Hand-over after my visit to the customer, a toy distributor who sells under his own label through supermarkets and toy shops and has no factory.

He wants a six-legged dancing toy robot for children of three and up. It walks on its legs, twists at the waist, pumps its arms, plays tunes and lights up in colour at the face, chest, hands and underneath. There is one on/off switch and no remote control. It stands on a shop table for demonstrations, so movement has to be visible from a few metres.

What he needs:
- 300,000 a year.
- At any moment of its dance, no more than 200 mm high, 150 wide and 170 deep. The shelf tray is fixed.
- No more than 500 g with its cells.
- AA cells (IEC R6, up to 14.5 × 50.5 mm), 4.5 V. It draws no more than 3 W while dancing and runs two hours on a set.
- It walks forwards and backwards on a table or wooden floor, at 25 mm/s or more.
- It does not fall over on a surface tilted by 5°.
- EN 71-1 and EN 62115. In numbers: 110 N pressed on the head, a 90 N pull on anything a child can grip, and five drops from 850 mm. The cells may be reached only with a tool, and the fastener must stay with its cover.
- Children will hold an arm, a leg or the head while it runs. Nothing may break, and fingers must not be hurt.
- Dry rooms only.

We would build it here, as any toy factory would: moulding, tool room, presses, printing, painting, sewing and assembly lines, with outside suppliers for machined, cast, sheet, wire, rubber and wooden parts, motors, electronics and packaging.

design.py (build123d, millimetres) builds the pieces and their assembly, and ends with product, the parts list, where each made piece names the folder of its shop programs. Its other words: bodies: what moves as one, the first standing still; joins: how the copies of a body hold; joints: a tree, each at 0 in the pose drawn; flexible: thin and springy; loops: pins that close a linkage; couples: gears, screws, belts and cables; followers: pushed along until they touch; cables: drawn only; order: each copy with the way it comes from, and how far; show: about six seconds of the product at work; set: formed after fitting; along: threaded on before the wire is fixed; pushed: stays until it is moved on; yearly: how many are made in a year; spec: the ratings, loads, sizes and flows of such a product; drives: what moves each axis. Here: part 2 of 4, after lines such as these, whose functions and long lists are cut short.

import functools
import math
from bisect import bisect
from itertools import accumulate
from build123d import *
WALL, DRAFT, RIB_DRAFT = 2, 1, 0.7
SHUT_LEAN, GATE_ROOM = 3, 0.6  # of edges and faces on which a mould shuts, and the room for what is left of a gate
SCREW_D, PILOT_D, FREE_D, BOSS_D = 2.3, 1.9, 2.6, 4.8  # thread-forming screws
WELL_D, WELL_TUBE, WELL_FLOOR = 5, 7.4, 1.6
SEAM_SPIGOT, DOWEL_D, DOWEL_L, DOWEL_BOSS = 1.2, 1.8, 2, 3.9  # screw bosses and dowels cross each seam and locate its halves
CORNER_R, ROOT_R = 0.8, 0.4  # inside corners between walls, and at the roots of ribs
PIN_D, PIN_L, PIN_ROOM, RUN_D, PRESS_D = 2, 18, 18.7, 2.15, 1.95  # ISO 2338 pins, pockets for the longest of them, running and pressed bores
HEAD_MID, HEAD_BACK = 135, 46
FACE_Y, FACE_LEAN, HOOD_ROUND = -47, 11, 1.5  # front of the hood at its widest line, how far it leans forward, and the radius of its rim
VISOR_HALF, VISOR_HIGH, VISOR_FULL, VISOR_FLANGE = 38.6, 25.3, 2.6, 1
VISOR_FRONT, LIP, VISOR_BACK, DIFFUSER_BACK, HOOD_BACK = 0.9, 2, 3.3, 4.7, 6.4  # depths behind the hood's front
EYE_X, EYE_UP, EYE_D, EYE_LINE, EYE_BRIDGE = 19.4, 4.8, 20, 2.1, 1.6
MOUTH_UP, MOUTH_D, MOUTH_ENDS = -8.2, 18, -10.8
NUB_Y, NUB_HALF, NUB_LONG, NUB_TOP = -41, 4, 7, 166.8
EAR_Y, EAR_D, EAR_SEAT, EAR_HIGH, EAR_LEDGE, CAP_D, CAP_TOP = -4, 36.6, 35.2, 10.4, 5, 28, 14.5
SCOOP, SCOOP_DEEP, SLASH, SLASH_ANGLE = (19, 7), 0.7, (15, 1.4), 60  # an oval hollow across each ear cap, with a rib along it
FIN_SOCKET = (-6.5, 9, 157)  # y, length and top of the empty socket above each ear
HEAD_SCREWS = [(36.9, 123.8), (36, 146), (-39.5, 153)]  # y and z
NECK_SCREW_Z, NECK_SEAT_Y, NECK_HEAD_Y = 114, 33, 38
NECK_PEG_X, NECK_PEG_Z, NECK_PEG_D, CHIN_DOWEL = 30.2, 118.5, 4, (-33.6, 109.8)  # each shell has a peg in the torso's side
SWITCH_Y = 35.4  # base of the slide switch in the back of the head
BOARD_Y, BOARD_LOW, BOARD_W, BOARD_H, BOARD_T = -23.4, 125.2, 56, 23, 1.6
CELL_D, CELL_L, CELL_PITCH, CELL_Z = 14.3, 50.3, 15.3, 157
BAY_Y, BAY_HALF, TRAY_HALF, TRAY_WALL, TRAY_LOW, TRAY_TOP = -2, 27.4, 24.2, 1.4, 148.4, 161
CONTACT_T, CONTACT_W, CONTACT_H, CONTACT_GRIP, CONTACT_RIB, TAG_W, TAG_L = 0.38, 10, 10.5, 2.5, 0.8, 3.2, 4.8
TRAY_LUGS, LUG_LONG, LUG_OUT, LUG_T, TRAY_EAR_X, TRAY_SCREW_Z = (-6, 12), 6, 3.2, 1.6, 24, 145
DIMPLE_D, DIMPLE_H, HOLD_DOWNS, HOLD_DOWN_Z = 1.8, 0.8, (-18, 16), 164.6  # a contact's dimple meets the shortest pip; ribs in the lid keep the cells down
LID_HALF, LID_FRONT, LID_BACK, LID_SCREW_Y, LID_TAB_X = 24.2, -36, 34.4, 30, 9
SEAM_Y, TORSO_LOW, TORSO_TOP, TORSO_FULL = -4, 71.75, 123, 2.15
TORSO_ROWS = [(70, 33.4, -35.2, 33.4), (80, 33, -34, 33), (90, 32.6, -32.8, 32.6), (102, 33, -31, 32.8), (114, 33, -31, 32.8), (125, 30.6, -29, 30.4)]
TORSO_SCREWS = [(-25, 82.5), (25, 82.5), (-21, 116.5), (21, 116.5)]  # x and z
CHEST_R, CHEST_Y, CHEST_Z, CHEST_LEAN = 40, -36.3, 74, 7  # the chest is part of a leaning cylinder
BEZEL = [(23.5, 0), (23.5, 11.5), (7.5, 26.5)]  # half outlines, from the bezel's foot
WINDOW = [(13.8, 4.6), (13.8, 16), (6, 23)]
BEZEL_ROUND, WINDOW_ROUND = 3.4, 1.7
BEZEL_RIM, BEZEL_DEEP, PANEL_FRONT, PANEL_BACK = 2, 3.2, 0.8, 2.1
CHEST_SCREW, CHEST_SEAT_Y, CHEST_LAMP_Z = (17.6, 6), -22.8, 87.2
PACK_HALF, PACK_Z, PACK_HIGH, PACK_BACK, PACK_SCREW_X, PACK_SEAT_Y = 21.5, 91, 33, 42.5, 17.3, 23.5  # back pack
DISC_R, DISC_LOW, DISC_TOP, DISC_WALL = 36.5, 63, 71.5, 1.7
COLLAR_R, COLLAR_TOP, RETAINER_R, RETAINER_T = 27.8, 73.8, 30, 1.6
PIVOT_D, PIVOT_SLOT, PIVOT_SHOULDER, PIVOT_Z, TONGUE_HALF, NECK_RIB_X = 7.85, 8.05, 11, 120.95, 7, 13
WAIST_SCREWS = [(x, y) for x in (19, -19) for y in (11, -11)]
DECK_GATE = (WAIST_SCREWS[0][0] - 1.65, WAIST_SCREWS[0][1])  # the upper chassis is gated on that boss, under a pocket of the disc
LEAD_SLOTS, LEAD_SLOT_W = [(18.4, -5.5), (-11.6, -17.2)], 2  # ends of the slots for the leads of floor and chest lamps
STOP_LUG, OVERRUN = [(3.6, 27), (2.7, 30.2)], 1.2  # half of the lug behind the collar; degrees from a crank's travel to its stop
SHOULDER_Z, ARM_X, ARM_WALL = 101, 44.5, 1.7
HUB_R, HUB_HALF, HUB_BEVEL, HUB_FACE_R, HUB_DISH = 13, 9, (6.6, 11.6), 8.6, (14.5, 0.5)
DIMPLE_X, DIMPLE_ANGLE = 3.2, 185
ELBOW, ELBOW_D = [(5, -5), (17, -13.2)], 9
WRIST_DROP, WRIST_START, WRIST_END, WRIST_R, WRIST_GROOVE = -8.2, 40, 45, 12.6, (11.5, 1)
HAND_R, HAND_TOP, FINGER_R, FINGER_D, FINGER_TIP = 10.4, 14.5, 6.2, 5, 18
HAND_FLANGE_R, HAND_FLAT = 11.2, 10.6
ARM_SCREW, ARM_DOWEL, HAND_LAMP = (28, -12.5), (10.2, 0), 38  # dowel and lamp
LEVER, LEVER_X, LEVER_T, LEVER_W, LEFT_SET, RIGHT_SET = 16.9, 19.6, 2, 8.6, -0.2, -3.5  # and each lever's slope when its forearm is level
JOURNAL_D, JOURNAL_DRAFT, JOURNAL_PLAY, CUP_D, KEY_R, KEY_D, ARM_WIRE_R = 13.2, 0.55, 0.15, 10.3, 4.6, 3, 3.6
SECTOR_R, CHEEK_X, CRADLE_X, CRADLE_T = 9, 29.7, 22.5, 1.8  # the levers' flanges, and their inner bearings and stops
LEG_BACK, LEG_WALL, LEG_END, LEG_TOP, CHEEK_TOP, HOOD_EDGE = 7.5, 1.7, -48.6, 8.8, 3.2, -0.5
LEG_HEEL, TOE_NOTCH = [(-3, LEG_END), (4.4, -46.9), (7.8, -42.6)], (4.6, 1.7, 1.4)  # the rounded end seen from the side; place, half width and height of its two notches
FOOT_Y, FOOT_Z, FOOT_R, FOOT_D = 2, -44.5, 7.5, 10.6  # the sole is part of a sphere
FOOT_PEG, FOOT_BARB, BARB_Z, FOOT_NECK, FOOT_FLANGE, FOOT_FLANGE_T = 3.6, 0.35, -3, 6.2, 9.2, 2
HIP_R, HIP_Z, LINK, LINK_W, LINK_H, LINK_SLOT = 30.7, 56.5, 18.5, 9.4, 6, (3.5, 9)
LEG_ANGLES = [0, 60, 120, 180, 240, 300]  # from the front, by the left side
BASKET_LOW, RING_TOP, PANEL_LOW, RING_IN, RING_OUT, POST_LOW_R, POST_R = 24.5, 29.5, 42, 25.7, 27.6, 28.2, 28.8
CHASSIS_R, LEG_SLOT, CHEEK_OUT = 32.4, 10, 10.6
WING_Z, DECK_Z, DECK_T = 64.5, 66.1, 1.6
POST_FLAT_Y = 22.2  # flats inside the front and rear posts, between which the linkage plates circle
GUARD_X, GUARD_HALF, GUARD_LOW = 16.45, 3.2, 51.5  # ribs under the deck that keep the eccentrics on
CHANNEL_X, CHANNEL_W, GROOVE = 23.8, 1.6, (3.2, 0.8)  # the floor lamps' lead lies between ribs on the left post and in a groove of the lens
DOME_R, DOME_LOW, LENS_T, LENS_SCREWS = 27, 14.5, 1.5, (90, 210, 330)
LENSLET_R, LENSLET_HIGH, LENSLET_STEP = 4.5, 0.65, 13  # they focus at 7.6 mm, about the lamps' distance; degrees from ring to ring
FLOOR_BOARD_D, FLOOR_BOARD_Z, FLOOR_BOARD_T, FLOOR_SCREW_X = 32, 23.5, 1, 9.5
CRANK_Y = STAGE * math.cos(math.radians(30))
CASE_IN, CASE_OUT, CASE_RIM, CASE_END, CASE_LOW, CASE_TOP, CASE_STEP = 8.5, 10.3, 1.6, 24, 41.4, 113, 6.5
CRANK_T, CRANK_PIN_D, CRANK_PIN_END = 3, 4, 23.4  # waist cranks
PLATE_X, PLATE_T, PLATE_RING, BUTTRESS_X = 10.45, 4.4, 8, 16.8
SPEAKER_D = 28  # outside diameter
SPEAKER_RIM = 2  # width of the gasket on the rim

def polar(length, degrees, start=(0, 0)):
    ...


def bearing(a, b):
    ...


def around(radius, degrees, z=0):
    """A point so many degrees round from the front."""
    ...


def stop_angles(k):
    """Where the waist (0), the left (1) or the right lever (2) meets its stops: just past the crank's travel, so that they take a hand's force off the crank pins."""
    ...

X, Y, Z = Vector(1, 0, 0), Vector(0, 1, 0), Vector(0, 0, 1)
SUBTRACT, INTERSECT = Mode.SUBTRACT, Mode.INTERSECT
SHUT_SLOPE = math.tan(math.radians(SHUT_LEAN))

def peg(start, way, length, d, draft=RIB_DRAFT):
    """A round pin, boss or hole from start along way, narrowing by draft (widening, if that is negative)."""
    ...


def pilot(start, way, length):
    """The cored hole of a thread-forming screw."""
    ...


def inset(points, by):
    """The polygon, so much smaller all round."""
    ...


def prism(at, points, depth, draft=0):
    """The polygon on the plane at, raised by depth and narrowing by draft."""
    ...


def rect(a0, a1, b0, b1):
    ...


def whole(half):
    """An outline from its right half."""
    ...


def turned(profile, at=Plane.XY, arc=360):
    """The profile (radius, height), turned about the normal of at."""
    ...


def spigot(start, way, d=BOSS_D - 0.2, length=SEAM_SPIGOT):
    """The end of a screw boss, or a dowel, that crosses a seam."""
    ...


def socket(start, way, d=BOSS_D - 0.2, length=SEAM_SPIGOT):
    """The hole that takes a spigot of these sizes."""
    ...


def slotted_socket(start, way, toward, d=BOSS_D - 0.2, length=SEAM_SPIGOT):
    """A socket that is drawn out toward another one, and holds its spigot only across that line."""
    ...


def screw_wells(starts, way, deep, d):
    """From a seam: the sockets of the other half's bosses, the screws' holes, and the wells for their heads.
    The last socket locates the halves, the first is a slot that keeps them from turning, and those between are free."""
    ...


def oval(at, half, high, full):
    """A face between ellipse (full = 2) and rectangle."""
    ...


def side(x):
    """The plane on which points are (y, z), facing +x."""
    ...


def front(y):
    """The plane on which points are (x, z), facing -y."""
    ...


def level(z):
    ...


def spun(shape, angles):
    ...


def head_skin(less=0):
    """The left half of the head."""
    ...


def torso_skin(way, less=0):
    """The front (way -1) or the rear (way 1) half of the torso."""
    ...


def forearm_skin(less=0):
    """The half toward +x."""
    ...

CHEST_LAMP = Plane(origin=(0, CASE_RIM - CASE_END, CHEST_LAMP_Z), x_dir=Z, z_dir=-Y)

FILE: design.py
def leg_trim():
    """The opening for the hip link above the cheeks, the end of the shell, and the slot in it for the foot's neck."""
    top = [(HOOD_EDGE, LEG_TOP + 2), (HOOD_EDGE, CHEEK_TOP), (LEG_BACK - 3.2, CHEEK_TOP - 0.2), (LEG_BACK - 1.6, CHEEK_TOP - 0.7), (LEG_BACK - 0.5, CHEEK_TOP - 1.8), (LEG_BACK + 0.2, CHEEK_TOP - 4), (LEG_BACK + 1, LEG_TOP + 2)]
    with BuildPart() as end:
        with BuildSketch(side(-15)):
            with BuildLine():
                Spline(*LEG_HEEL, tangents=[(1, 0.02), (0.3, 1)])
                Polyline(LEG_HEEL[-1], (LEG_BACK + 1, LEG_END - 4), (-10, LEG_END - 4), (-10, LEG_END - 0.1), LEG_HEEL[0])
            make_face()
        extrude(amount=30, dir=X)
    neck = FOOT_NECK / 2 + 0.05
    slot = peg((0, FOOT_Y, LEG_END - 1), Z, 5, 2 * neck, 0) + prism(level(LEG_END - 1), whole([(neck, FOOT_Y), (neck + 0.15, LEG_BACK + 1)]), 5)
    return [prism(side(-15), top, 30), end.part, slot]


def toe_notches():
    x, half, high = TOE_NOTCH
    return [prism(front(-7), [(hand * x - 2 * half, LEG_END - high), (hand * x + 2 * half, LEG_END - high), (hand * x, LEG_END + high + 0.4)], -5.5, 3) for hand in (1, -1)]


# ---------------------------------------------------------------- chassis
POST_ANGLES = [a + 30 for a in LEG_ANGLES]


def basket_r(z):
    """The outside of the ring and the inside of the panels lie on one cone, on which the mould shuts in the windows."""
    return RING_OUT + (z - BASKET_LOW) * SHUT_SLOPE


def basket_room():
    return turned([(0, BASKET_LOW - 1), (basket_r(BASKET_LOW - 1), BASKET_LOW - 1), (basket_r(HIP_Z + 1), HIP_Z + 1), (0, HIP_Z + 1)])


def post_top(angle):
    return DECK_Z if angle % 90 else WING_Z - 0.2


def hip_grooves(grow=0):
    return spun(peg((-(PIN_ROOM + grow) / 2, -HIP_R, HIP_Z), X, PIN_ROOM + grow, PIN_D + 0.05 + grow, 0), LEG_ANGLES)


def hip_cheeks(high, draft):
    """Pads each side of a leg slot, round the ends of the hip pin."""
    pad = prism(level(HIP_Z), [(LEG_SLOT / 2 - 1, -28.7), (CHEEK_OUT, -27.6), (CHEEK_OUT, -32.6), (LEG_SLOT / 2 - 1, -33.2)], high, draft)
    return spun(pad, LEG_ANGLES) + spun(pad.mirror(Plane.YZ), LEG_ANGLES)


def make_lower_chassis():
    with BuildPart() as basket:
        add(turned([(0, PANEL_LOW), (basket_r(PANEL_LOW) + 1.7, PANEL_LOW), (CHASSIS_R, HIP_Z), (0, HIP_Z)]))
        add(hip_cheeks(-4.5, 14))
        add(basket_room(), mode=SUBTRACT)
        window = whole([(12, PANEL_LOW - 1), (LEG_SLOT / 2 + 0.3, PANEL_LOW + 6), (LEG_SLOT / 2, HIP_Z + 1)])
        add(spun(prism(front(-23), window, 12), LEG_ANGLES), mode=SUBTRACT)
        add(turned([(RING_IN, BASKET_LOW), (RING_OUT, BASKET_LOW), (basket_r(RING_TOP), RING_TOP), (RING_IN + 0.1, RING_TOP)]))
        add(spun(prism(front(-23), whole([(LEG_SLOT / 2 + 0.5, RING_TOP - 2.4), (LEG_SLOT / 2 + 2.5, RING_TOP + 1)]), 12), LEG_ANGLES), mode=SUBTRACT)
        plate_room = prism(level(BASKET_LOW + LENS_T), rect(-BUTTRESS_X, BUTTRESS_X, -POST_FLAT_Y, POST_FLAT_Y), HIP_Z - BASKET_LOW, -0.55)
        for angle in POST_ANGLES:
            foot, head = around(POST_LOW_R, angle, BASKET_LOW), around(POST_R, angle, HIP_Z)
            inner, outer = (Solid.make_loft([Wire.make_circle(BOSS_D / 2 + more, Plane(origin=end)) for end, more in zip((foot, head), grow)], ruled=True) for grow in ((0.65, 0), (-0.15, 0.5)))
            add([(inner & basket_room()) - plate_room, outer - basket_room()])  # each side of a post has its own draft
            add(peg(head, Z, post_top(angle) - HIP_Z, BOSS_D - 0.04, 0.6))
            add([pilot(head + Z * (post_top(angle) - HIP_Z), -Z, 9), pilot(foot, Z, 9)], mode=SUBTRACT)
        add([prism(level(BASKET_LOW), rect(CHANNEL_X, POST_LOW_R - 0.8, hand * CHANNEL_W / 2, hand * (CHANNEL_W / 2 + 1.5)), HIP_Z - 2 - BASKET_LOW, 0.55) for hand in (1, -1)])
        add(hip_grooves(), mode=SUBTRACT)
    return basket.part


def tower_hole(z):
    """The gearbox with the chest lamp passes through the deck, the waist disc and the retainer. The leads' plugs go through first, and the leads slip into the slots."""
    corners = whole([(CASE_OUT - 0.6, -CASE_END - 0.2), (CASE_OUT + 0.2, -CASE_END + 0.6), (CASE_OUT + 0.2, CASE_END - 0.6), (CASE_OUT - 0.6, CASE_END + 0.2)])
    slots = [part for x, y in LEAD_SLOTS for part in (prism(level(z - 1), rect(0, x, y - LEAD_SLOT_W / 2, y + LEAD_SLOT_W / 2), 4), peg((x, y, z - 1), Z, 4, LEAD_SLOT_W, 0))]
    return [prism(level(z - 1), corners, 4), peg((0, CHEST_LAMP.origin.Y - 0.9, z - 1), Z, 4, 5.4, 0), *slots]


def make_upper_chassis():
    top, inside = DECK_Z + DECK_T, POST_R + BOSS_D / 2 + 0.1
    with BuildPart() as deck:
        add(turned([(0, DECK_Z), (inside, DECK_Z), (inside + 0.15, HIP_Z), (inside + 1.8, HIP_Z), (inside + 1.6, top), (0, top)]))
        pad = Solid.make_loft([Wire.make_polygon([(x, y, z) for x, y in ring]) for z, ring in (
            (HIP_Z, [(LEG_SLOT / 2 - 1, -28.7), (CHEEK_OUT, -28.7), (CHEEK_OUT, -32.6), (LEG_SLOT / 2 - 1, -33.2)]),
            (DECK_Z + 0.5, [(LEG_SLOT / 2 - 1.2, -28.4), (CHEEK_OUT + 0.2, -28.4), (CHEEK_OUT - 0.2, -30.6), (LEG_SLOT / 2 - 0.8, -32.3)]))], ruled=True)
        add(spun(pad, LEG_ANGLES) + spun(pad.mirror(Plane.YZ), LEG_ANGLES))
        add(hip_slots(), mode=SUBTRACT)
        add(hip_grooves(), mode=SUBTRACT)
        add([peg((*at, top), Z, COLLAR_TOP - DISC_WALL - top, BOSS_D + 0.2) for at in WAIST_SCREWS])
        add([pilot((*at, COLLAR_TOP - DISC_WALL), -Z, 5.4) for at in WAIST_SCREWS], mode=SUBTRACT)
        add([peg((x, 0, DECK_Z), -Z, 0.2, BOSS_D - 0.2, 0) for x in (-POST_R, POST_R)])  # these press the gearbox's wings
        for x, y in ((x, y) for x in (1, -1) for y in (CRANK_Y + 0.2, -CRANK_Y - 0.2)):
            guard = rect(x * GUARD_X, x * (GUARD_X + 1.6), y - GUARD_HALF, y + GUARD_HALF), rect(x * (GUARD_X + 1), x * (GUARD_X + 5), y - 0.7, y + 0.7)
            add([prism(level(DECK_Z), points, GUARD_LOW - DECK_Z, 0.55) for points in guard])
        add([peg(around(POST_R, a, DECK_Z - 1), Z, 4, FREE_D, 0) for a in POST_ANGLES], mode=SUBTRACT)
        add(tower_hole(DECK_Z), mode=SUBTRACT)
    return deck.part


def hip_slots(grow=0):
    return spun(prism(front(-26), whole([(LEG_SLOT / 2 + 0.2 + grow, HIP_Z - 1), (LEG_SLOT / 2 - 0.1 + grow, HIP_Z + LINK_H / 2 + 1.2 + grow)]), 30), LEG_ANGLES)


def make_waist_disc():
    under = DISC_TOP - DISC_WALL
    with BuildPart() as disc:
        add(turned([(0, COLLAR_TOP), (COLLAR_R - 0.3, COLLAR_TOP), (COLLAR_R, COLLAR_TOP - 0.3), (COLLAR_R, DISC_TOP), (DISC_R - 0.2, DISC_TOP), (DISC_R, DISC_LOW), (DISC_R - DISC_WALL, DISC_LOW),
                    (DISC_R - DISC_WALL - 0.15, under), (COLLAR_R - DISC_WALL, under), (COLLAR_R - DISC_WALL - 0.05, COLLAR_TOP - DISC_WALL), (0, COLLAR_TOP - DISC_WALL)]))
        fillet([e for e in disc.edges().filter_by(GeomType.CIRCLE) if abs(e.radius - DISC_R + 0.2) < 0.01], 1)
        for radius, z, r in ((DISC_R - DISC_WALL - 0.15, under, CORNER_R), (COLLAR_R - DISC_WALL - 0.05, COLLAR_TOP - DISC_WALL, CORNER_R), (COLLAR_R, DISC_TOP, ROOT_R)):
            fillet([e for e in disc.edges().filter_by(GeomType.CIRCLE) if math.dist((e.radius, e.arc_center.Z), (radius, z)) < 0.01], r)
        add(prism(level(DISC_TOP), whole(STOP_LUG), COLLAR_TOP - DISC_TOP - 0.3))  # stops the waist
        add(tower_hole(COLLAR_TOP - DISC_WALL - 0.9), mode=SUBTRACT)
        add([peg((*at, DISC_TOP), Z, 4, FREE_D, 0) for at in WAIST_SCREWS], mode=SUBTRACT)
        add(peg((*DECK_GATE, COLLAR_TOP - DISC_WALL), Z, GATE_ROOM, 2.2), mode=SUBTRACT)
    return disc.part


def make_waist_retainer():
    """Keeps the torso's flange on the collar."""
    with BuildPart() as retainer:
        add(peg((0, 0, 0), Z, RETAINER_T, 2 * RETAINER_R, DRAFT))
        add(tower_hole(0), mode=SUBTRACT)
        with Locations(*WAIST_SCREWS):
            Hole(FREE_D / 2)
    return retainer.part


def lenslets(centre, hollow):
    """In rings on the inside of the bowl, but for the places of the board's bosses."""
    low = centre.Z - hollow
    with BuildPart() as lenslet:
        with BuildSketch(Plane.XZ):
            with Locations((0, low + LENSLET_HIGH - LENSLET_R)):
                Circle(LENSLET_R)
            Polygon(*rect(0, LENSLET_R, low - 0.1, low + 1), align=None, mode=INTERSECT)
        revolve(axis=Axis.Z)
    rings = [lenslet.part.rotate(Axis(centre, -Y), ring * LENSLET_STEP) for ring in range(4)]
    places = [[0], range(0, 360, 60), [a for a in range(0, 360, 30) if a % 180 != 90], range(0, 360, 20)]
    return [copy for ring, angles in zip(rings, places) for copy in spun(ring, angles)]


def make_floor_lens():
    """A faceted bowl with convex lenslets inside, each of which throws a spot of every lamp on the floor."""
    low, top, centre, hollow = BASKET_LOW - LENS_T, BASKET_LOW + LENS_T, Vector(0, 0, DOME_LOW + DOME_R), DOME_R - LENS_T - 0.3
    rings = [polar(DOME_R, a - 90, (0, centre.Z)) for a in (5, 16, 27, 39, 52)]
    bowl = Solid.make_loft([Wire.make_polygon([(*polar(r, a), z) for a in range(10, 370, 20)]) for r, z in rings], ruled=True)
    with BuildPart() as lens:
        add([peg((0, 0, BASKET_LOW), Z, LENS_T, 2 * RING_IN - 0.3, 0), bowl])
        fillet(lens.edges().filter_by(GeomType.CIRCLE, reverse=True).filter_by_position(Axis.Z, BASKET_LOW - 0.01, BASKET_LOW + 0.01), CORNER_R)
        add([peg(around(POST_LOW_R, a, BASKET_LOW), Z, LENS_T, BOSS_D + 1.6, 0) for a in POST_ANGLES], mode=SUBTRACT)
        add(prism(level(BASKET_LOW), rect(CHANNEL_X - 0.2, RING_IN, -CHANNEL_W / 2 - 1.7, CHANNEL_W / 2 + 1.7), LENS_T), mode=SUBTRACT)
        with BuildSketch(level(low)):
            for angle in LENS_SCREWS:
                with Locations(Location(around(POST_LOW_R - 4.6, angle), angle - 90)):
                    SlotCenterToCenter(9.2, 5.4)
        extrude(amount=LENS_T)
        add(Solid.make_sphere(hollow, Plane(origin=centre, x_dir=(*polar(1, 30), 0)), -90, -20), mode=SUBTRACT)
        add(lenslets(centre, hollow))
        add(prism(level(top), rect(FLOOR_BOARD_D / 2, RING_IN, -GROOVE[0] / 2, GROOVE[0] / 2), -GROOVE[1]), mode=SUBTRACT)
        for y in (-FLOOR_SCREW_X, FLOOR_SCREW_X):
            add(peg((0, y, FLOOR_BOARD_Z), -Z, 12, BOSS_D, -RIB_DRAFT) & bowl.translate(Z * LENS_T / 2))
            add(pilot((0, y, FLOOR_BOARD_Z), -Z, 5.6), mode=SUBTRACT)
        add([peg(around(POST_LOW_R, a, low - 1), Z, 4, FREE_D, 0) for a in LENS_SCREWS], mode=SUBTRACT)
    return lens.part


def make_floor_board():
    """Three lamps, on the side toward the floor."""
    with BuildPart() as board:
        Cylinder(FLOOR_BOARD_D / 2, FLOOR_BOARD_T, align=(Align.CENTER, Align.CENTER, Align.MIN))
        with Locations((-FLOOR_SCREW_X, 0), (FLOOR_SCREW_X, 0)):
            Hole(FREE_D / 2)
    return board.part


# ---------------------------------------------------------------- torso
def chest(deep):
    """All that lies so deep behind the bezel's front, or deeper."""
    up = Vector(0, *polar(1, 90 - CHEST_LEAN))
    return peg(Vector(0, CHEST_Y, CHEST_Z) + Vector(0, *polar(CHEST_R, -CHEST_LEAN)) - up * 25, up, 75, 2 * (CHEST_R - deep), 0)


def chest_patch(outline, less, deep, deeper=None, draft=0):
    """The outline, so much smaller, between two depths of the chest."""
    points = inset([(x, CHEST_Z + z) for x, z in whole(outline)], less - 10 * math.tan(math.radians(draft)))
    bar = prism(front(-15), points, 25, draft)
    bar = bar.fillet((BEZEL_ROUND if outline is BEZEL else WINDOW_ROUND) - less, bar.edges().filter_by(Axis.Y, tolerance=3))
    patch = bar if deep is None else bar & chest(deep)
    return patch - chest(deeper) if deeper else patch


def chest_gate_room(high, deep):
    """A nick under the lower edge of bezel or panel, which lies so high above the bezel's foot, for what is left of its gate"""
    return prism(front(CHEST_Y + 5), rect(-0.8, 0.8, CHEST_Z + high - GATE_ROOM, CHEST_Z + high + 0.5), 8, -RIB_DRAFT) - chest(deep)


def chest_screws():
    return [(hand * CHEST_SCREW[0], CHEST_Z + CHEST_SCREW[1]) for hand in (-1, 1)]


def journal(grow=0, end=ARM_X):
    """The left shoulder's journal, about the x axis."""
    back = LEVER_X - LEVER_T / 2
    return peg((back, 0, 0), X, end - back, JOURNAL_D + grow, JOURNAL_DRAFT)


def torso_bores(grow=0):
    """For the shoulder journals, and for the pegs by which the head holds on."""
    left = [journal(JOURNAL_PLAY + grow).translate((0, SEAM_Y, SHOULDER_Z)), peg((NECK_PEG_X - 2, SEAM_Y, NECK_PEG_Z), X, 8, NECK_PEG_D + 0.15 + grow, 0)]
    return [*left, *[bore.mirror(Plane.YZ) for bore in left]]


def shoulder_bearings(way):
    """Half rings round the shoulder journals."""
    end, r = ARM_X - HUB_HALF - 0.12, JOURNAL_D / 2
    ring = turned([(0, CHEEK_X + 0.9), (r + 1.9, CHEEK_X + 0.9), (r + 1.9, end - 0.08), (r - 0.2, end), (0, end)], Plane(origin=(0, SEAM_Y, SHOULDER_Z), x_dir=Z * -way, z_dir=X), 180)
    return [ring, ring.mirror(Plane.YZ)]


def torso_trim(way, low=TORSO_LOW, high=TORSO_TOP, fall=0.4):
    """All between two heights, which close in by fall away from the seam."""
    return prism(side(-40), [(SEAM_Y - way, low), (SEAM_Y + way * 42, low + fall), (SEAM_Y + way * 42, high - fall), (SEAM_Y - way, high)], 80)


def neck_deck(way):
    """The torso hangs on the pivot by this wall."""
    return torso_trim(way, PIVOT_Z + 0.08, TORSO_TOP + 3, -0.4)


def seam_slot(r, low, high):
    """A hole on the waist axis, whose sides flare out to the seam, so that the rear half slides on."""
    touch, mouth = polar(r, SHUT_LEAN), SEAM_Y - 1
    with BuildPart() as slot:
        with BuildSketch(level(low)):
            with BuildLine():
                ThreePointArc(touch, (0, r), (-touch[0], touch[1]))
                Polyline(*whole([touch, (touch[0] + (touch[1] - mouth) * SHUT_SLOPE, mouth)]))
            make_face()
        extrude(amount=high - low, dir=Z)
    return slot.part


def pivot_slot(grow=0):
    return seam_slot(PIVOT_SLOT / 2 + grow, PIVOT_Z - 1, PIVOT_Z + 4)


def collar_hole(way, grow=0):
    r, low = COLLAR_R + 0.15 + grow, DISC_TOP - 3
    return seam_slot(r, low, COLLAR_TOP) if way > 0 else peg((0, 0, low), Z, COLLAR_TOP - low, 2 * r, 0)


def tongue_sides(less=0, low=PIVOT_Z - 2):
    """Of the front half's tongue, which closes the pivot's slot."""
    return prism(level(low), whole([(TONGUE_HALF - less, SEAM_Y), (TONGUE_HALF - less + 30 * SHUT_SLOPE, SEAM_Y - 30)]), TORSO_TOP + 3 - low)


def torso_room(way):
    """From the flange up to the neck deck of the rear half, with round corners at both."""
    flange = torso_trim(way, DISC_LOW, COLLAR_TOP - 0.5, -0.4)
    room = torso_skin(way, WALL).cut(flange, *([neck_deck(way)] if way > 0 else [])).solid()
    return room.fillet(CORNER_R, [e for e in room.edges() if e.geom_type != GeomType.LINE and e.bounding_box().size.Z < 1 and e.center().Z < TORSO_TOP])


def torso_half(way, inner):
    """What front and rear share. inner: the bosses and ribs that stand in its room."""
    cheeks = [prism(front(SEAM_Y), rect(hand * CHEEK_X, hand * 36, SHOULDER_Z - 8.4, SHOULDER_Z + 8.4), -way * 14, -RIB_DRAFT) for hand in (1, -1)]
    with BuildPart() as half:
        add(torso_skin(way))
        add(torso_trim(way), mode=INTERSECT)
        add(torso_room(way).cut(*cheeks, *inner), mode=SUBTRACT)
        add(shoulder_bearings(way))
        add(torso_bores(), mode=SUBTRACT)
        add(collar_hole(way), mode=SUBTRACT)
    return half.part


def make_torso_front():
    with BuildPart() as torso:
        bosses = [peg((x, SEAM_Y, z), -Y, 30, BOSS_D - 0.2, -RIB_DRAFT) for x, z in TORSO_SCREWS]
        pad = chest_patch(BEZEL, -1.4, None, BEZEL_DEEP + 1.6)
        seats = [peg((x, CHEST_SEAT_Y, z), -Y, 10, WELL_TUBE - 0.4, -RIB_DRAFT) for x, z in chest_screws()]
        # The cradles are the levers' inner bearings, and their faces in the seam stop the levers' flanges
        cradles = [prism(front(SEAM_Y), rect(hand * CRADLE_X, hand * (CRADLE_X + CRADLE_T), SHOULDER_Z - SECTOR_R - 0.4, SHOULDER_Z + SECTOR_R + 0.4), 26, -0.55) for hand in (1, -1)]
        add(torso_half(-1, [*bosses, pad, *seats, *cradles, neck_deck(-1) & tongue_sides()]))
        add([chest_patch(BEZEL, -0.1, None, BEZEL_DEEP), chest_gate_room(0, BEZEL_DEEP)], mode=SUBTRACT)
        add(chest_patch(WINDOW, 0.6, BEZEL_DEEP - 1, BEZEL_DEEP + 4), mode=SUBTRACT)
        add([peg((x, CHEST_SEAT_Y - 1.4, z), -Y, 10, BOSS_D + 0.1, -RIB_DRAFT) for x, z in chest_screws()], mode=SUBTRACT)
        add([peg((x, CHEST_SEAT_Y, z), -Y, 3, FREE_D, 0) for x, z in chest_screws()], mode=SUBTRACT)
        add([spigot((x, SEAM_Y, z), Y) for x, z in TORSO_SCREWS])
        add([pilot((x, SEAM_Y + SEAM_SPIGOT, z), -Y, 15) for x, z in TORSO_SCREWS], mode=SUBTRACT)
    return torso.part


SPEAKER_Y = PACK_BACK - 2.6
PACK_WIRES, PACK_HOLE_D = (0, PACK_Z + 9), 7  # passes the loudspeaker's plug


def waist_notch():
    """The lug of the waist disc swings in this gap of the flange."""
    tip = STOP_LUG[-1]
    ends = [polar(math.hypot(*tip), bearing((0, 0), (hand * tip[0], tip[1])) - twist)[0] for hand, twist in zip((-1, 1), stop_angles(0))]
    return peg((0, 0, DISC_TOP - 1), Z, COLLAR_TOP - DISC_TOP + 1, 2 * tip[1] + 0.9, 0) & prism(level(DISC_TOP - 2), rect(*ends, 20, 40), 6)


def make_torso_rear():
    """, but for its flanks."""
    with BuildPart() as torso:
        tubes = [peg((x, SEAM_Y, z), Y, 36, WELL_TUBE, -RIB_DRAFT) for x, z in TORSO_SCREWS]
        seats = [peg((x, PACK_SEAT_Y, PACK_Z), Y, 10, WELL_TUBE - 0.4, -RIB_DRAFT) for x in (-PACK_SCREW_X, PACK_SCREW_X)]
        bevel = prism(side(-20), [(SEAM_Y - 1, PIVOT_Z), (SEAM_Y - 1, PIVOT_Z - 7), (SEAM_Y + 13, PIVOT_Z - 7)], 40)  # clears the motor's leads
        ribs = [prism(front(SEAM_Y), rect(x - 0.55, x + 0.55, PIVOT_Z - 5.5, TORSO_TOP), -36, -0.55) - bevel for x in (-NECK_RIB_X, NECK_RIB_X)]
        webs = [prism(front(SEAM_Y), rect(x - 2.6, x + 2.6, z, TORSO_TOP), -36, -RIB_DRAFT) for x, z in TORSO_SCREWS[2:]]  # tie the upper tubes to the neck deck
        add(torso_half(1, [*tubes, *seats, *ribs, *webs]))
        add([waist_notch(), pivot_slot()], mode=SUBTRACT)
        for hand in (1, -1):  # room for the tips of the crank pins
            add(torso_skin(1, 1.1) & prism(front(SEAM_Y - 0.2), rect(hand * 22, hand * (CHEEK_X - 0.1), SHOULDER_Z - 8.3, SHOULDER_Z + 7.6), -22, RIB_DRAFT), mode=SUBTRACT)
        add(peg((0, NECK_SEAT_Y, NECK_SCREW_Z), -Y, 3.5, BOSS_D, -RIB_DRAFT) + peg((0, NECK_SEAT_Y - 3.5, NECK_SCREW_Z), -Y, 5.4, BOSS_D))
        add(pilot((0, NECK_SEAT_Y, NECK_SCREW_Z), -Y, 7.7), mode=SUBTRACT)
        posts = [peg((x, SPEAKER_Y - 1.1, z), -Y, 12, 2, -DRAFT) for x, z in (polar(13.3, a, (0, PACK_Z)) for a in (45, 135, 225, 315))]  # press the loudspeaker's rim
        add([post - torso_skin(1, WALL / 2) for post in posts])
        add(screw_wells([(x, SEAM_Y, z) for x, z in TORSO_SCREWS], Y, 36, WELL_D), mode=SUBTRACT)
        add([peg((x, PACK_SEAT_Y + 1.4, PACK_Z), Y, 10, BOSS_D + 0.1, -RIB_DRAFT) for x in (-PACK_SCREW_X, PACK_SCREW_X)], mode=SUBTRACT)
        add([peg((x, PACK_SEAT_Y - 1, PACK_Z), Y, 4, FREE_D, 0) for x in (-PACK_SCREW_X, PACK_SCREW_X)], mode=SUBTRACT)
        add([peg((x, PACK_SEAT_Y, PACK_Z), -Y, 4, BOSS_D, -RIB_DRAFT) for x in (-PACK_SCREW_X, PACK_SCREW_X)], mode=SUBTRACT)
        add(peg((PACK_WIRES[0], 26, PACK_WIRES[1]), Y, 10, PACK_HOLE_D, 0), mode=SUBTRACT)
    return torso.part


def make_chest_bezel():
    with BuildPart() as bezel:
        add(chest_patch(BEZEL, 0, 0, BEZEL_DEEP - 0.02, RIB_DRAFT))
        add([chest_patch(BEZEL, BEZEL_RIM, None, PANEL_BACK), chest_gate_room(BEZEL_RIM + 0.2, PANEL_BACK)], mode=SUBTRACT)
        add(chest_patch(BEZEL, BEZEL_RIM + 0.9, None), mode=SUBTRACT)  # leaves the ledge that the panel holds down
    return bezel.part


def make_chest_panel():
    with BuildPart() as panel:
        add(chest_patch(BEZEL, BEZEL_RIM + 0.1, PANEL_FRONT, PANEL_BACK - 0.02))
        add(chest_patch(WINDOW, 0, None), mode=SUBTRACT)
        for x, z in chest_screws():
            add(peg((x, CHEST_SEAT_Y - 1.4, z), -Y, 10, BOSS_D - 0.2, -RIB_DRAFT) & chest(PANEL_FRONT + 0.6))
            add(pilot((x, CHEST_SEAT_Y - 1.4, z), -Y, 5.2), mode=SUBTRACT)
    return panel.part


def make_chest_lens():
    """A pane with rows of little pyramids on its face. Its back is frosted, and spreads the light of the wide-angle lamp behind it."""
    with BuildPart() as lens:
        add(chest_patch(WINDOW, 0.1, PANEL_FRONT + 0.2, PANEL_BACK + 0.3))
        add(chest_patch(WINDOW, -0.35, PANEL_BACK, BEZEL_DEEP - 0.02))  # flange
        add(chest_patch(WINDOW, 1.3, PANEL_BACK + 0.1), mode=SUBTRACT)
        prisms = []
        for row in range(6):
            for column in range(-4, 5):
                x, high = column * 2.9, WINDOW[0][1] + 1.9 + row * 2.9
                if abs(x) + 1.4 < WINDOW[1][0] - max(high + 1.6 - WINDOW[1][1], 0) * 1.1:
                    y = CHEST_Y + high * math.tan(math.radians(CHEST_LEAN)) + CHEST_R - math.sqrt((CHEST_R - PANEL_FRONT - 0.2) ** 2 - x ** 2)
                    turn = math.asin(x / CHEST_R)
                    at = Plane(origin=(x, y + 0.1, CHEST_Z + high), x_dir=(math.cos(turn), math.sin(turn), 0), z_dir=(math.sin(turn), -math.cos(turn), math.tan(math.radians(CHEST_LEAN))))
                    prisms.append(prism(at, rect(-1.4, 1.4, -1.4, 1.4), 0.7, 60))
        add(prisms)
    return lens.part


def pack_block(less):
    with BuildPart() as block:
        with BuildSketch(front(20)):
            with Locations((0, PACK_Z)):
                RectangleRounded(2 * (PACK_HALF - less), PACK_HIGH - 2 * less + 0.6, 8 - less)
        extrude(amount=PACK_BACK - less - 20, dir=Y, taper=DRAFT)
        fillet(block.faces().sort_by(Axis.Y)[-1].edges(), 2.8 - less)
    return block.part


def make_back_pack():
    """Houses the loudspeaker."""
    with BuildPart() as pack:
        add(pack_block(0))
        webs = [prism(front(20), rect(hand * PACK_SCREW_X, hand * PACK_HALF, PACK_Z - 1.6, PACK_Z + 1.6), 20 - PACK_BACK, -RIB_DRAFT) for hand in (1, -1)]
        add(pack_block(1.6).cut(*webs), mode=SUBTRACT)
        add(torso_skin(1).translate(Y * 0.05), mode=SUBTRACT)
        rim = SPEAKER_D / 2 + 0.1
        add(turned([(rim - SPEAKER_RIM, 0), (rim, 0), (rim + 0.1, -1.4), (rim + 1, -1.4), (rim + 1, 1.2), (rim - SPEAKER_RIM, 1.2)], Plane(origin=(0, SPEAKER_Y, PACK_Z), z_dir=Y)))
        for x in (-PACK_SCREW_X, PACK_SCREW_X):
            add(peg((x, PACK_SEAT_Y + 1.4, PACK_Z), Y, PACK_BACK - PACK_SEAT_Y - 2.6, BOSS_D - 0.2, -RIB_DRAFT))
            add(pilot((x, PACK_SEAT_Y + 1.4, PACK_Z), Y, 9), mode=SUBTRACT)
        with BuildSketch(front(PACK_BACK + 1)):
            for k, length in enumerate((11, 18, 22, 22, 18, 11)):
                with Locations((0, PACK_Z + (k - 2.5) * 3.6)):
                    SlotOverall(length, 1.8)
        extrude(amount=4, mode=SUBTRACT)
    return pack.part

# ---------------------------------------------------------------- arms
WRIST = Plane(origin=(0, -WRIST_START, WRIST_DROP), x_dir=Z, z_dir=-Y)
HAND_SEAT = WRIST_END - WRIST_START - 2.7  # back of the hand's flange


def arm_body(less):
    """The half toward +x of hub, elbow, forearm and wrist ring."""
    long = WRIST_END - WRIST_START
    rim, bevel, edge = Vector(0, HUB_R - less), Vector(HUB_BEVEL[0] - less / 2, HUB_BEVEL[1] - less), Vector(HUB_HALF - less, HUB_FACE_R - less / 2)
    barrel = Edge.make_spline([rim, bevel], [(1, -0.03, 0), (1, -0.42, 0)])
    hub = Solid.revolve(Face(Wire([barrel, *Wire.make_polygon([bevel, edge, X * edge.X, (0, 0, 0), rim], close=False).edges()])), 360, Axis.X)
    a, b = (Vector(0, -s, z) for s, z in ELBOW)
    elbow = turned([(0, 0), (ELBOW_D / 2 - less, 0), (ELBOW_D / 2 - less, (b - a).length), (0, (b - a).length)], Plane(origin=a, x_dir=X.cross(b - a), z_dir=b - a), 180)
    if less:
        cuff = [(0, -1), (WRIST_R - 2.4, -1), (WRIST_R - 2.4, HAND_SEAT), (HAND_FLANGE_R + 0.1, HAND_SEAT), (HAND_FLANGE_R + 0.1, HAND_SEAT + 1.4), (HAND_R + 0.1, HAND_SEAT + 1.4), (HAND_R + 0.1, long + 1), (0, long + 1)]
    else:
        cuff = [(0, 0), (WRIST_R, 0), (WRIST_R, long - 1.3), (WRIST_R - 1.1, long), (0, long)]
    forearm = forearm_skin(less) - prism(WRIST.offset(0.5 - less / 2), rect(-20, 20, -20, 20), 10)
    return hub.fuse(elbow, forearm, turned(cuff, WRIST.rotated((0, 180, 0)), 180))


def arm_half(inner):
    """What the inner and outer halves share: a shell with the cradle of the hand's lamp."""
    cradle = prism(side(0), rect(-HAND_LAMP - 1.2, -HAND_LAMP + 2.1, WRIST_DROP - 3, WRIST_DROP + 3), 14, -RIB_DRAFT)
    flat = prism(side(HAND_FLAT + 0.1), rect(-WRIST_END, -WRIST_START - HAND_SEAT + 0.2, WRIST_DROP - 6, WRIST_DROP + 6), 2)  # keys the hand
    with BuildPart() as half:
        add(arm_body(0))
        add(turned([(WRIST_GROOVE[0], 0), (WRIST_R + 1, 0), (WRIST_R + 1, -WRIST_GROOVE[1] - 0.6), (WRIST_GROOVE[0], 0.3 - WRIST_GROOVE[1])], WRIST), mode=SUBTRACT)
        with Locations((DIMPLE_X + 0.4, *polar(HUB_R + 1.4, DIMPLE_ANGLE))):
            Sphere(2, mode=SUBTRACT)
        add(arm_body(ARM_WALL).cut(cradle, flat, peg((0, *ARM_DOWEL), X, HUB_HALF, DOWEL_BOSS, -RIB_DRAFT), *inner), mode=SUBTRACT)
        add(turned([(0, -1.05), (1.95, -1.05), (1.95, 0.05), (1.55, 0.05), (1.55, 2), (0, 2)], Plane(origin=(0, -HAND_LAMP, WRIST_DROP), x_dir=Z, z_dir=-Y)), mode=SUBTRACT)
        add(prism(side(-1), rect(-HAND_LAMP, -HAND_LAMP + 3, WRIST_DROP - 1.6, WRIST_DROP + 1.6), 1.3), mode=SUBTRACT)
    return half.part


@functools.cache
def make_left_outer_arm():
    screw = (-ARM_SCREW[0], ARM_SCREW[1])
    with BuildPart() as arm:
        add(arm_half([peg((0, *screw), X, 12, BOSS_D - 0.2, -RIB_DRAFT)]))
        add(peg((ARM_WALL - HUB_HALF, 0, 0), X, 2 * HUB_HALF - ARM_WALL - 1, BOSS_D - 0.2, -RIB_DRAFT))
        add(peg((HUB_HALF, 0, 0), -X, HUB_DISH[1], HUB_DISH[0], 30), mode=SUBTRACT)
        add([spigot((0, *screw), -X), spigot((0, *ARM_DOWEL), -X, DOWEL_D, DOWEL_L)])
        add([pilot((-SEAM_SPIGOT, *screw), X, 8), pilot((ARM_WALL - HUB_HALF, 0, 0), X, 10)], mode=SUBTRACT)
    return arm.part


def lever_keys():
    return [polar(KEY_R, a) for a in (45, -135)]


ARM_WIRE = polar(ARM_WIRE_R, 135)


@functools.cache
def make_right_inner_arm():
    screw = (-ARM_SCREW[0], ARM_SCREW[1])
    with BuildPart() as arm:
        add(arm_half([peg((0, *screw), X, 12, WELL_TUBE - 0.2, -RIB_DRAFT)]))
        add([*screw_wells([(0, *screw)], X, 12, WELL_D - 0.2), socket((0, *ARM_DOWEL), X, DOWEL_D, DOWEL_L + 0.4)], mode=SUBTRACT)
        add([peg((HUB_HALF - 3, *at), X, 4, d, 0) for at, d in (((0, 0), FREE_D), (ARM_WIRE, FREE_D), *((key, KEY_D + 0.1) for key in lever_keys()))], mode=SUBTRACT)
    return arm.part


def make_right_outer_arm():
    with BuildPart() as arm:
        add(make_left_outer_arm().mirror(Plane.YZ))
    return arm.part


def make_left_inner_arm():
    with BuildPart() as arm:
        add(make_right_inner_arm().mirror(Plane.YZ))
    return arm.part


def make_hand():
    """A clear dome with four hollow fingers."""
    neck, fingers = HAND_TOP - HAND_R + 0.1, [polar(FINGER_R, a) for a in range(0, 360, 90)]

    def dome(radius):
        with BuildPart() as solid:
            with BuildSketch(Plane.XZ):
                with BuildLine():
                    CenterArc((0, neck), radius - 0.1, 0, 90)
                    Polyline((0, neck + radius - 0.1), (0, 0), (radius, 0), (radius - 0.1, neck))
                make_face()
            revolve(axis=Axis.Z)
        return solid.part

    with BuildPart() as hand:
        with BuildSketch():
            Circle(HAND_FLANGE_R)
            with Locations((-GATE_ROOM, 0)):  # two flats key it, and the third takes the gate
                Rectangle(2 * HAND_FLANGE_R, 2 * HAND_FLAT, mode=INTERSECT)
        extrude(amount=1.3)
        add(dome(HAND_R))
        add([peg((*at, FINGER_TIP), -Z, 10, FINGER_D - 0.1, -DRAFT) for at in fingers])
        fillet(hand.edges().group_by(Axis.Z)[-1], 0.5)
        add(dome(HAND_R - 1.5), mode=SUBTRACT)
        add([peg((*at, FINGER_TIP), -Z, 4.2, 2.6, DRAFT) for at in fingers], mode=SUBTRACT)
    return hand.part


def shoulder_lever(slope, stops):
    """Journal, lever and the flange behind the journal, drawn for the left shoulder, along x. The flange's ends meet the cradle at the stops."""
    back, end = LEVER_X - LEVER_T / 2, ARM_X - HUB_HALF
    low, high = slope - stops[0] - 90, slope - stops[1] + 90
    sector = peg((back, 0, 0), X, CHEEK_X - 0.25 - back, 2 * SECTOR_R, JOURNAL_DRAFT)
    with BuildPart() as lever:
        add(journal(end=end))
        add(sector & prism(side(back), [(0, 0), *[polar(2 * SECTOR_R, a) for a in (low, slope, high)]], CHEEK_X - back, JOURNAL_DRAFT))
        with BuildSketch(side(back)):
            with Locations(Location(polar(LEVER / 2, slope), slope)):
                SlotCenterToCenter(LEVER, LEVER_W)
        extrude(amount=LEVER_T)
        add(peg((back, 0, 0), X, end - WELL_FLOOR - back, CUP_D + 0.3, JOURNAL_DRAFT), mode=SUBTRACT)
        add([spigot((end, *at), X, KEY_D, ARM_WALL) for at in lever_keys()])
        add([peg((end - 3, *at), X, 4, FREE_D, 0) for at in ((0, 0), ARM_WIRE)], mode=SUBTRACT)
    return lever.part


def waisted_eye(at):
    """The crank pin rocks in it as the torso twists."""
    throat, half = CRANK_PIN_D / 2 + 0.15, LEVER_T / 2
    return turned([(0, -half), (throat + 0.32, -half), (throat, 0), (throat + 0.32, half), (0, half)], Plane(origin=(LEVER_X, *at), z_dir=X))


def make_left_lever():
    """The crank pin in its eye swings the arm and twists the torso."""
    with BuildPart() as lever:
        add(shoulder_lever(LEFT_SET, stop_angles(1)))
        add(waisted_eye(polar(LEVER, LEFT_SET)), mode=SUBTRACT)
    return lever.part


def make_right_lever():
    """The crank pin runs in a slot, and only swings the arm."""
    with BuildPart() as lever:
        add(shoulder_lever(RIGHT_SET, stop_angles(2)).mirror(Plane.YZ))
        with BuildSketch(side(-LEVER_X - 2)):
            with Locations(Location(polar(LEVER + 0.3, RIGHT_SET), RIGHT_SET)):
                SlotCenterToCenter(1.6, CRANK_PIN_D + 0.3)
        extrude(amount=4, mode=SUBTRACT)
    return lever.part


# ---------------------------------------------------------------- head
FACE = Plane(origin=(0, FACE_Y, HEAD_MID), x_dir=X, z_dir=(0, *polar(1, 180 + FACE_LEAN)))


def visor_slab(grow, deep, deeper):
    """The visor's outline, so much larger, between two depths behind the front of the hood."""
    return Solid.extrude(oval(FACE.offset(-deep), VISOR_HALF + grow, VISOR_HIGH + grow, VISOR_FULL), FACE.z_dir * (deep - deeper))


def hood_mouth(grow, deep, deeper):
    """The left half of the visor's outline, but leaning at the seam, which makes it a quarter of a millimetre higher there"""
    at, half, high = FACE.offset(-deep), VISOR_HALF + grow, VISOR_HIGH + grow
    ring = [polar(1, a) for a in range(-75, 76, 10)]
    points = [Vector(half * c / (s := (abs(c) ** VISOR_FULL + abs(d) ** VISOR_FULL) ** (1 / VISOR_FULL)), high * d / s) for c, d in ring]
    top = Vector(-1, points[-1].Y + (points[-1].X + 1) * SHUT_SLOPE)
    edges = [Edge.make_spline(points, [(1, SHUT_SLOPE, 0), (-1, SHUT_SLOPE, 0)]), *Wire.make_polygon([points[-1], top, (top.X, -top.Y), points[0]], close=False).edges()]
    return Solid.extrude(at * Face(Wire(edges)), FACE.z_dir * (deep - deeper))


def ahead_of_face(deep, lean):
    """All that lies ahead of that depth; lean gives it draft toward the side."""
    return prism(Plane(FACE.offset(-deep).location * Rot(0, lean, 0)), rect(-10, 60, -50, 50), 30)


def visor_groove():
    """Narrows toward the sides, where it grips visor and diffuser."""
    slack = (VISOR_HALF + VISOR_FLANGE) * math.tan(math.radians(RIB_DRAFT))
    return (visor_slab(VISOR_FLANGE + 0.1, LIP - 1, DIFFUSER_BACK + 1) & ahead_of_face(DIFFUSER_BACK + slack, -RIB_DRAFT)) - ahead_of_face(LIP - slack, RIB_DRAFT)


def visor_gate_room():
    """A pocket in the floor of the groove, for the gates of visor and diffuser."""
    across, floor = Plane(origin=FACE.origin, x_dir=FACE.y_dir, z_dir=X), -VISOR_HIGH - VISOR_FLANGE
    return prism(across, rect(floor - GATE_ROOM, floor + 0.5, -DIFFUSER_BACK - 0.3, 0.1 - LIP), 3, RIB_DRAFT)


def neck_room(grow=0):
    """The torso's neck passes up into the head."""
    z, half, ahead, back = TORSO_ROWS[3]
    ring = [polar(1, -90 + k * 10) for k in range(19)]
    points = [((half + 0.25 + grow) * c / (s := (abs(c) ** TORSO_FULL + abs(d) ** TORSO_FULL) ** (1 / TORSO_FULL)), SEAM_Y + (abs((back if d > 0 else ahead) - SEAM_Y) + 0.25 + grow) * d / s, 95) for c, d in ring]
    points[0] = Vector(points[0]) - Y * 0.2  # lets the edge lean at the chin's seam
    curve = Edge.make_spline(points, [(1, SHUT_SLOPE, 0), (-1, 0.02, 0)])
    return Solid.extrude(Face(Wire([curve, *Wire.make_polygon([curve @ 1, curve @ 1 - X, curve @ 0 - X, curve @ 0], close=False).edges()])), Z * (TORSO_TOP - 95.5))


# Seen from the side; the rear edge leans, so that the lid swings out about its tabs
LID_OUTLINE = [(LID_FRONT, TRAY_TOP - 2.5), (0, TRAY_TOP - 2.5), (LID_BACK - 1.6, TRAY_TOP - 7), (LID_BACK + 2.8, 185), (LID_FRONT, 185)]


def lid_room(grow=0):
    return prism(side(-1), inset(LID_OUTLINE, -0.45 - grow), LID_HALF + 1.15 + grow, RIB_DRAFT)


def ear_recess(grow=0):
    y, long, top = FIN_SOCKET
    return [peg((EAR_SEAT - grow, EAR_Y, HEAD_MID), X, 12, EAR_D + 0.3 + 2 * grow, -DRAFT),
            prism(side(EAR_SEAT - grow), rect(y - long / 2 - grow, y + long / 2 + grow, HEAD_MID, top + grow), 12, -DRAFT)]


def flared_seat(x, points, deep):
    """A pocket whose mouth leads in what the closing shell has to catch."""
    return prism(side(x), points, deep, RIB_DRAFT) + prism(side(x), inset(points, -0.45), 1, 28)


def head_ribs():
    """Shelves for the board, sockets for the battery tray, the cradle of the switch, and what seats the head on the neck."""
    ribs = [prism(side(TRAY_HALF), rect(BOARD_Y - BOARD_T - 1.6, BOARD_Y + 5, z, z + 1.2), 20, -RIB_DRAFT) for z in (BOARD_LOW - 1.3, BOARD_LOW + 4, BOARD_LOW + BOARD_H - 6)]
    ribs += [prism(side(TRAY_HALF + 0.2), rect(y - LUG_LONG / 2 - 1.3, y + LUG_LONG / 2 + 1.3, TRAY_TOP - LUG_T - 1.3, TRAY_TOP + 1.3), 14, -RIB_DRAFT) for y in TRAY_LUGS]
    ribs += [prism(side(0), rect(SWITCH_Y - 1.4, HEAD_BACK, HEAD_MID + hand * 2.7, HEAD_MID + hand * 4.7), 36, -RIB_DRAFT) for hand in (1, -1)]
    ribs += [prism(side(26), rect(-14, 8, TORSO_TOP + 0.06, TORSO_TOP + 1.4), 14, -RIB_DRAFT)]
    ribs += [prism(side(0), rect(NECK_SEAT_Y, HEAD_BACK, NECK_SCREW_Z + hand * 1.5, NECK_SCREW_Z + hand * 2.6), 24, -RIB_DRAFT) for hand in (1, -1)]
    ribs += [prism(side(0), rect(NECK_HEAD_Y - WELL_FLOOR, HEAD_BACK, NECK_SCREW_Z - 2.2, NECK_SCREW_Z + 2.2), 24, -RIB_DRAFT)]
    seats = [flared_seat(TRAY_HALF, rect(BOARD_Y - BOARD_T - 0.12, BOARD_Y + 0.12, BOARD_LOW - 0.05, BOARD_LOW + BOARD_H + 0.1), BOARD_W / 2 + 0.1 - TRAY_HALF)]
    seats += [flared_seat(TRAY_HALF + 0.2, rect(y - LUG_LONG / 2 - 0.1, y + LUG_LONG / 2 + 0.1, TRAY_TOP - LUG_T - 0.08, TRAY_TOP + 0.08), 6.3) for y in TRAY_LUGS]
    return [part for rib in ribs for part in rib.cut(*seats).solids()]


def switch_room(grow=0):
    body, lever = rect(SWITCH_Y, SWITCH_Y + 8, HEAD_MID - 3.45, HEAD_MID + 3.45), rect(SWITCH_Y + 7, HEAD_BACK + 2, HEAD_MID - 2, HEAD_MID + 2)
    return [prism(side(-1), inset(points, -0.13 - grow), deep + grow, RIB_DRAFT) for points, deep in ((body, 7.45), (lever, 5.5))]


def neck_screw_room(grow=0):
    return [peg((0, NECK_HEAD_Y - grow, NECK_SCREW_Z), Y, 6, WELL_D - 0.2 + grow, 0), peg((0, NECK_HEAD_Y - 4, NECK_SCREW_Z), Y, 5, FREE_D + grow, 0)]


def head_half(inner):
    """What both halves share, drawn as the left one. inner: its screw bosses."""
    with BuildPart() as half:
        add(head_skin())
        add(ahead_of_face(0, RIB_DRAFT), mode=SUBTRACT)
        fillet(half.faces().sort_by(Axis.Y)[0].edges().sort_by(Axis.X)[-1], HOOD_ROUND)
        add(prism(side(0), [(NUB_Y - NUB_LONG / 2, NUB_TOP - 4.6), (NUB_Y - NUB_LONG / 2, NUB_TOP - 0.5), (NUB_Y - NUB_LONG / 2 + 0.5, NUB_TOP), (NUB_Y + NUB_LONG / 2 - 1, NUB_TOP), (NUB_Y + NUB_LONG / 2, NUB_TOP - 4)], NUB_HALF, 2))
        chin = peg((0, *CHIN_DOWEL), X, 26, DOWEL_BOSS, -0.55)
        add(head_skin(WALL).cut(ahead_of_face(HOOD_BACK, RIB_DRAFT), *ear_recess(1.6), *head_ribs(), chin, *inner), mode=SUBTRACT)
        add(prism(side(0), rect(NUB_Y - 1.9, NUB_Y + 1.4, NUB_TOP - 6, NUB_TOP - 1.6), NUB_HALF - 1.5), mode=SUBTRACT)  # cores the nub
        add([hood_mouth(0.1, -1, LIP), visor_groove(), visor_slab(-0.6, LIP, HOOD_BACK + 1)], mode=SUBTRACT)
        add(visor_gate_room(), mode=SUBTRACT)
        add([neck_room(), lid_room(), *switch_room()], mode=SUBTRACT)
        add(neck_screw_room(), mode=SUBTRACT)
        add(spigot((EAR_SEAT - 1, SEAM_Y, NECK_PEG_Z), -X, NECK_PEG_D, EAR_SEAT - 1 - NECK_PEG_X))
        add([*ear_recess(), peg((EAR_SEAT - 3, EAR_Y, HEAD_MID), X, 4, FREE_D, 0)], mode=SUBTRACT)
    return half.part


def make_head_left():
    with BuildPart() as head:
        add(head_half([peg((0, *at), X, 42, BOSS_D - 0.2, -RIB_DRAFT) for at in HEAD_SCREWS]))
        add([*[spigot((0, *at), -X) for at in HEAD_SCREWS], spigot((0, *CHIN_DOWEL), -X, DOWEL_D, DOWEL_L)])
        add([pilot((-SEAM_SPIGOT, *at), X, 14) for at in HEAD_SCREWS], mode=SUBTRACT)
    return head.part


def make_head_right():
    """The battery tray is screwed to it, and holds the board until the left shell is on."""
    tray_boss = (TRAY_EAR_X, BAY_Y, TRAY_SCREW_Z)
    with BuildPart() as head:
        add(head_half([*[peg((0, *at), X, 42, WELL_TUBE - 0.4, -RIB_DRAFT) for at in HEAD_SCREWS], peg(tray_boss, X, 10, BOSS_D - 0.2, -RIB_DRAFT)]).mirror(Plane.YZ))
        add(screw_wells([(0, *at) for at in HEAD_SCREWS], -X, 44, WELL_D - 0.3), mode=SUBTRACT)
        add([slotted_socket((0, *CHIN_DOWEL), -X, (0, *HEAD_SCREWS[-1]), DOWEL_D, DOWEL_L + 0.4), pilot(tray_boss, X, 8.6).mirror(Plane.YZ)], mode=SUBTRACT)
    return head.part


def face_pattern(less):
    """The eyes and the smile. Bridges hold the middle of each eye."""
    with BuildSketch() as pattern:
        with Locations((-EYE_X, EYE_UP), (EYE_X, EYE_UP)):
            Circle(EYE_D / 2 - less)
            Circle(EYE_D / 2 - EYE_LINE + less, mode=SUBTRACT)
            Rectangle(EYE_D + 1, EYE_BRIDGE + 2 * less, mode=SUBTRACT)
        with BuildSketch() as smile:
            with Locations((0, MOUTH_UP)):
                Circle(MOUTH_D / 2 - less)
                Circle(MOUTH_D / 2 - EYE_LINE + less, mode=SUBTRACT)
            with Locations((0, MOUTH_ENDS - less)):
                Rectangle(2 * MOUTH_D, MOUTH_D, align=(Align.CENTER, Align.MIN), mode=SUBTRACT)
    return pattern.sketch


def make_visor():
    """z = 0 is the front of the hood."""
    with BuildPart() as visor:
        extrude(oval(level(-VISOR_FRONT), VISOR_HALF, VISOR_HIGH, VISOR_FULL), LIP - VISOR_FRONT, -Z)
        extrude(oval(level(-LIP), VISOR_HALF + VISOR_FLANGE, VISOR_HIGH + VISOR_FLANGE, VISOR_FULL), VISOR_BACK - LIP, -Z)  # flange
        extrude(face_pattern(0), VISOR_BACK, -Z, mode=SUBTRACT)
    return visor.part


def make_face_diffuser():
    """Its ribs fill the eyes and the smile."""
    with BuildPart() as diffuser:
        extrude(oval(level(-VISOR_BACK), VISOR_HALF + VISOR_FLANGE, VISOR_HIGH + VISOR_FLANGE, VISOR_FULL), DIFFUSER_BACK - VISOR_BACK, -Z)
        extrude(face_pattern(0.08).translate(-Z * VISOR_BACK), VISOR_BACK - VISOR_FRONT, Z)
    return diffuser.part


def make_ear_ring():
    outer, bore = EAR_D / 2, CAP_D / 2 + 0.1
    with BuildPart() as ring:
        with BuildSketch(Plane.XZ) as section:
            Polygon((outer - 1.5, 0), (outer, 0), (outer - 0.2, EAR_HIGH), (bore + 0.05, EAR_HIGH), (bore, EAR_LEDGE), (bore - 2, EAR_LEDGE), (bore - 2, EAR_LEDGE - 1.4),
                    (bore + 1.3, EAR_LEDGE - 1.4), (bore + 1.4, EAR_HIGH - 1.8), (outer - 1.65, EAR_HIGH - 1.8), align=None)
            fillet(section.vertices().group_by(Axis.Y)[-1].sort_by(Axis.X)[-1], 1.8)
        revolve(axis=Axis.Z)
    return ring.part


def make_ear_cap():
    r, shoulder = CAP_D / 2, EAR_HIGH - 0.4
    with BuildPart() as cap:
        with BuildSketch(Plane.XZ):
            with BuildLine():
                for rim, top in ((r - 0.1, CAP_TOP), (r - 1.7, CAP_TOP - 1.8)):
                    Bezier((rim, shoulder), (rim - 0.4, shoulder + 0.55 * (top - shoulder)), (0.55 * rim, top), (0, top))
                Line((0, CAP_TOP), (0, CAP_TOP - 1.8))
                Polyline((r - 0.1, shoulder), (r, EAR_LEDGE), (r - 1.6, EAR_LEDGE), (r - 1.7, shoulder))
            make_face()
        dome = revolve(axis=Axis.Z)
        with BuildSketch(level(CAP_TOP + 0.5)):
            SlotOverall(*SCOOP)
            SlotOverall(*SLASH, mode=SUBTRACT)
        scoop = extrude(amount=-3, mode=Mode.PRIVATE)
        add(scoop - dome.translate(-Z * SCOOP_DEEP), mode=SUBTRACT)
        add(prism(level(EAR_LEDGE), rect(r + 0.1 - GATE_ROOM, r + 2, -6, 6), EAR_HIGH, -RIB_DRAFT), mode=SUBTRACT)  # a flat for the gate, inside the ring
        add(peg((0, 0, 0), Z, CAP_TOP - 1.2, BOSS_D - 0.2, -RIB_DRAFT))
        add(pilot((0, 0, 0), Z, CAP_TOP - 2.6), mode=SUBTRACT)
    return cap.part


# ---------------------------------------------------------------- battery bay
BAY_END = BAY_HALF + CONTACT_T + CONTACT_RIB
TRAY_FLOOR = TRAY_LOW + TRAY_WALL
CELL_GAP = 2 * BAY_HALF - DIMPLE_H - CELL_L
TAG_X, TAG_HOLE, TAG_HOLE_D = 0.75 + TAG_W / 2, TAG_W / 2 - TAG_L, 1
TAG_BEND = 0.4  # inside radius
TAG_LEG = TAG_L - TRAY_WALL + TAG_BEND - math.pi / 2 * (TAG_BEND + CONTACT_T / 2)
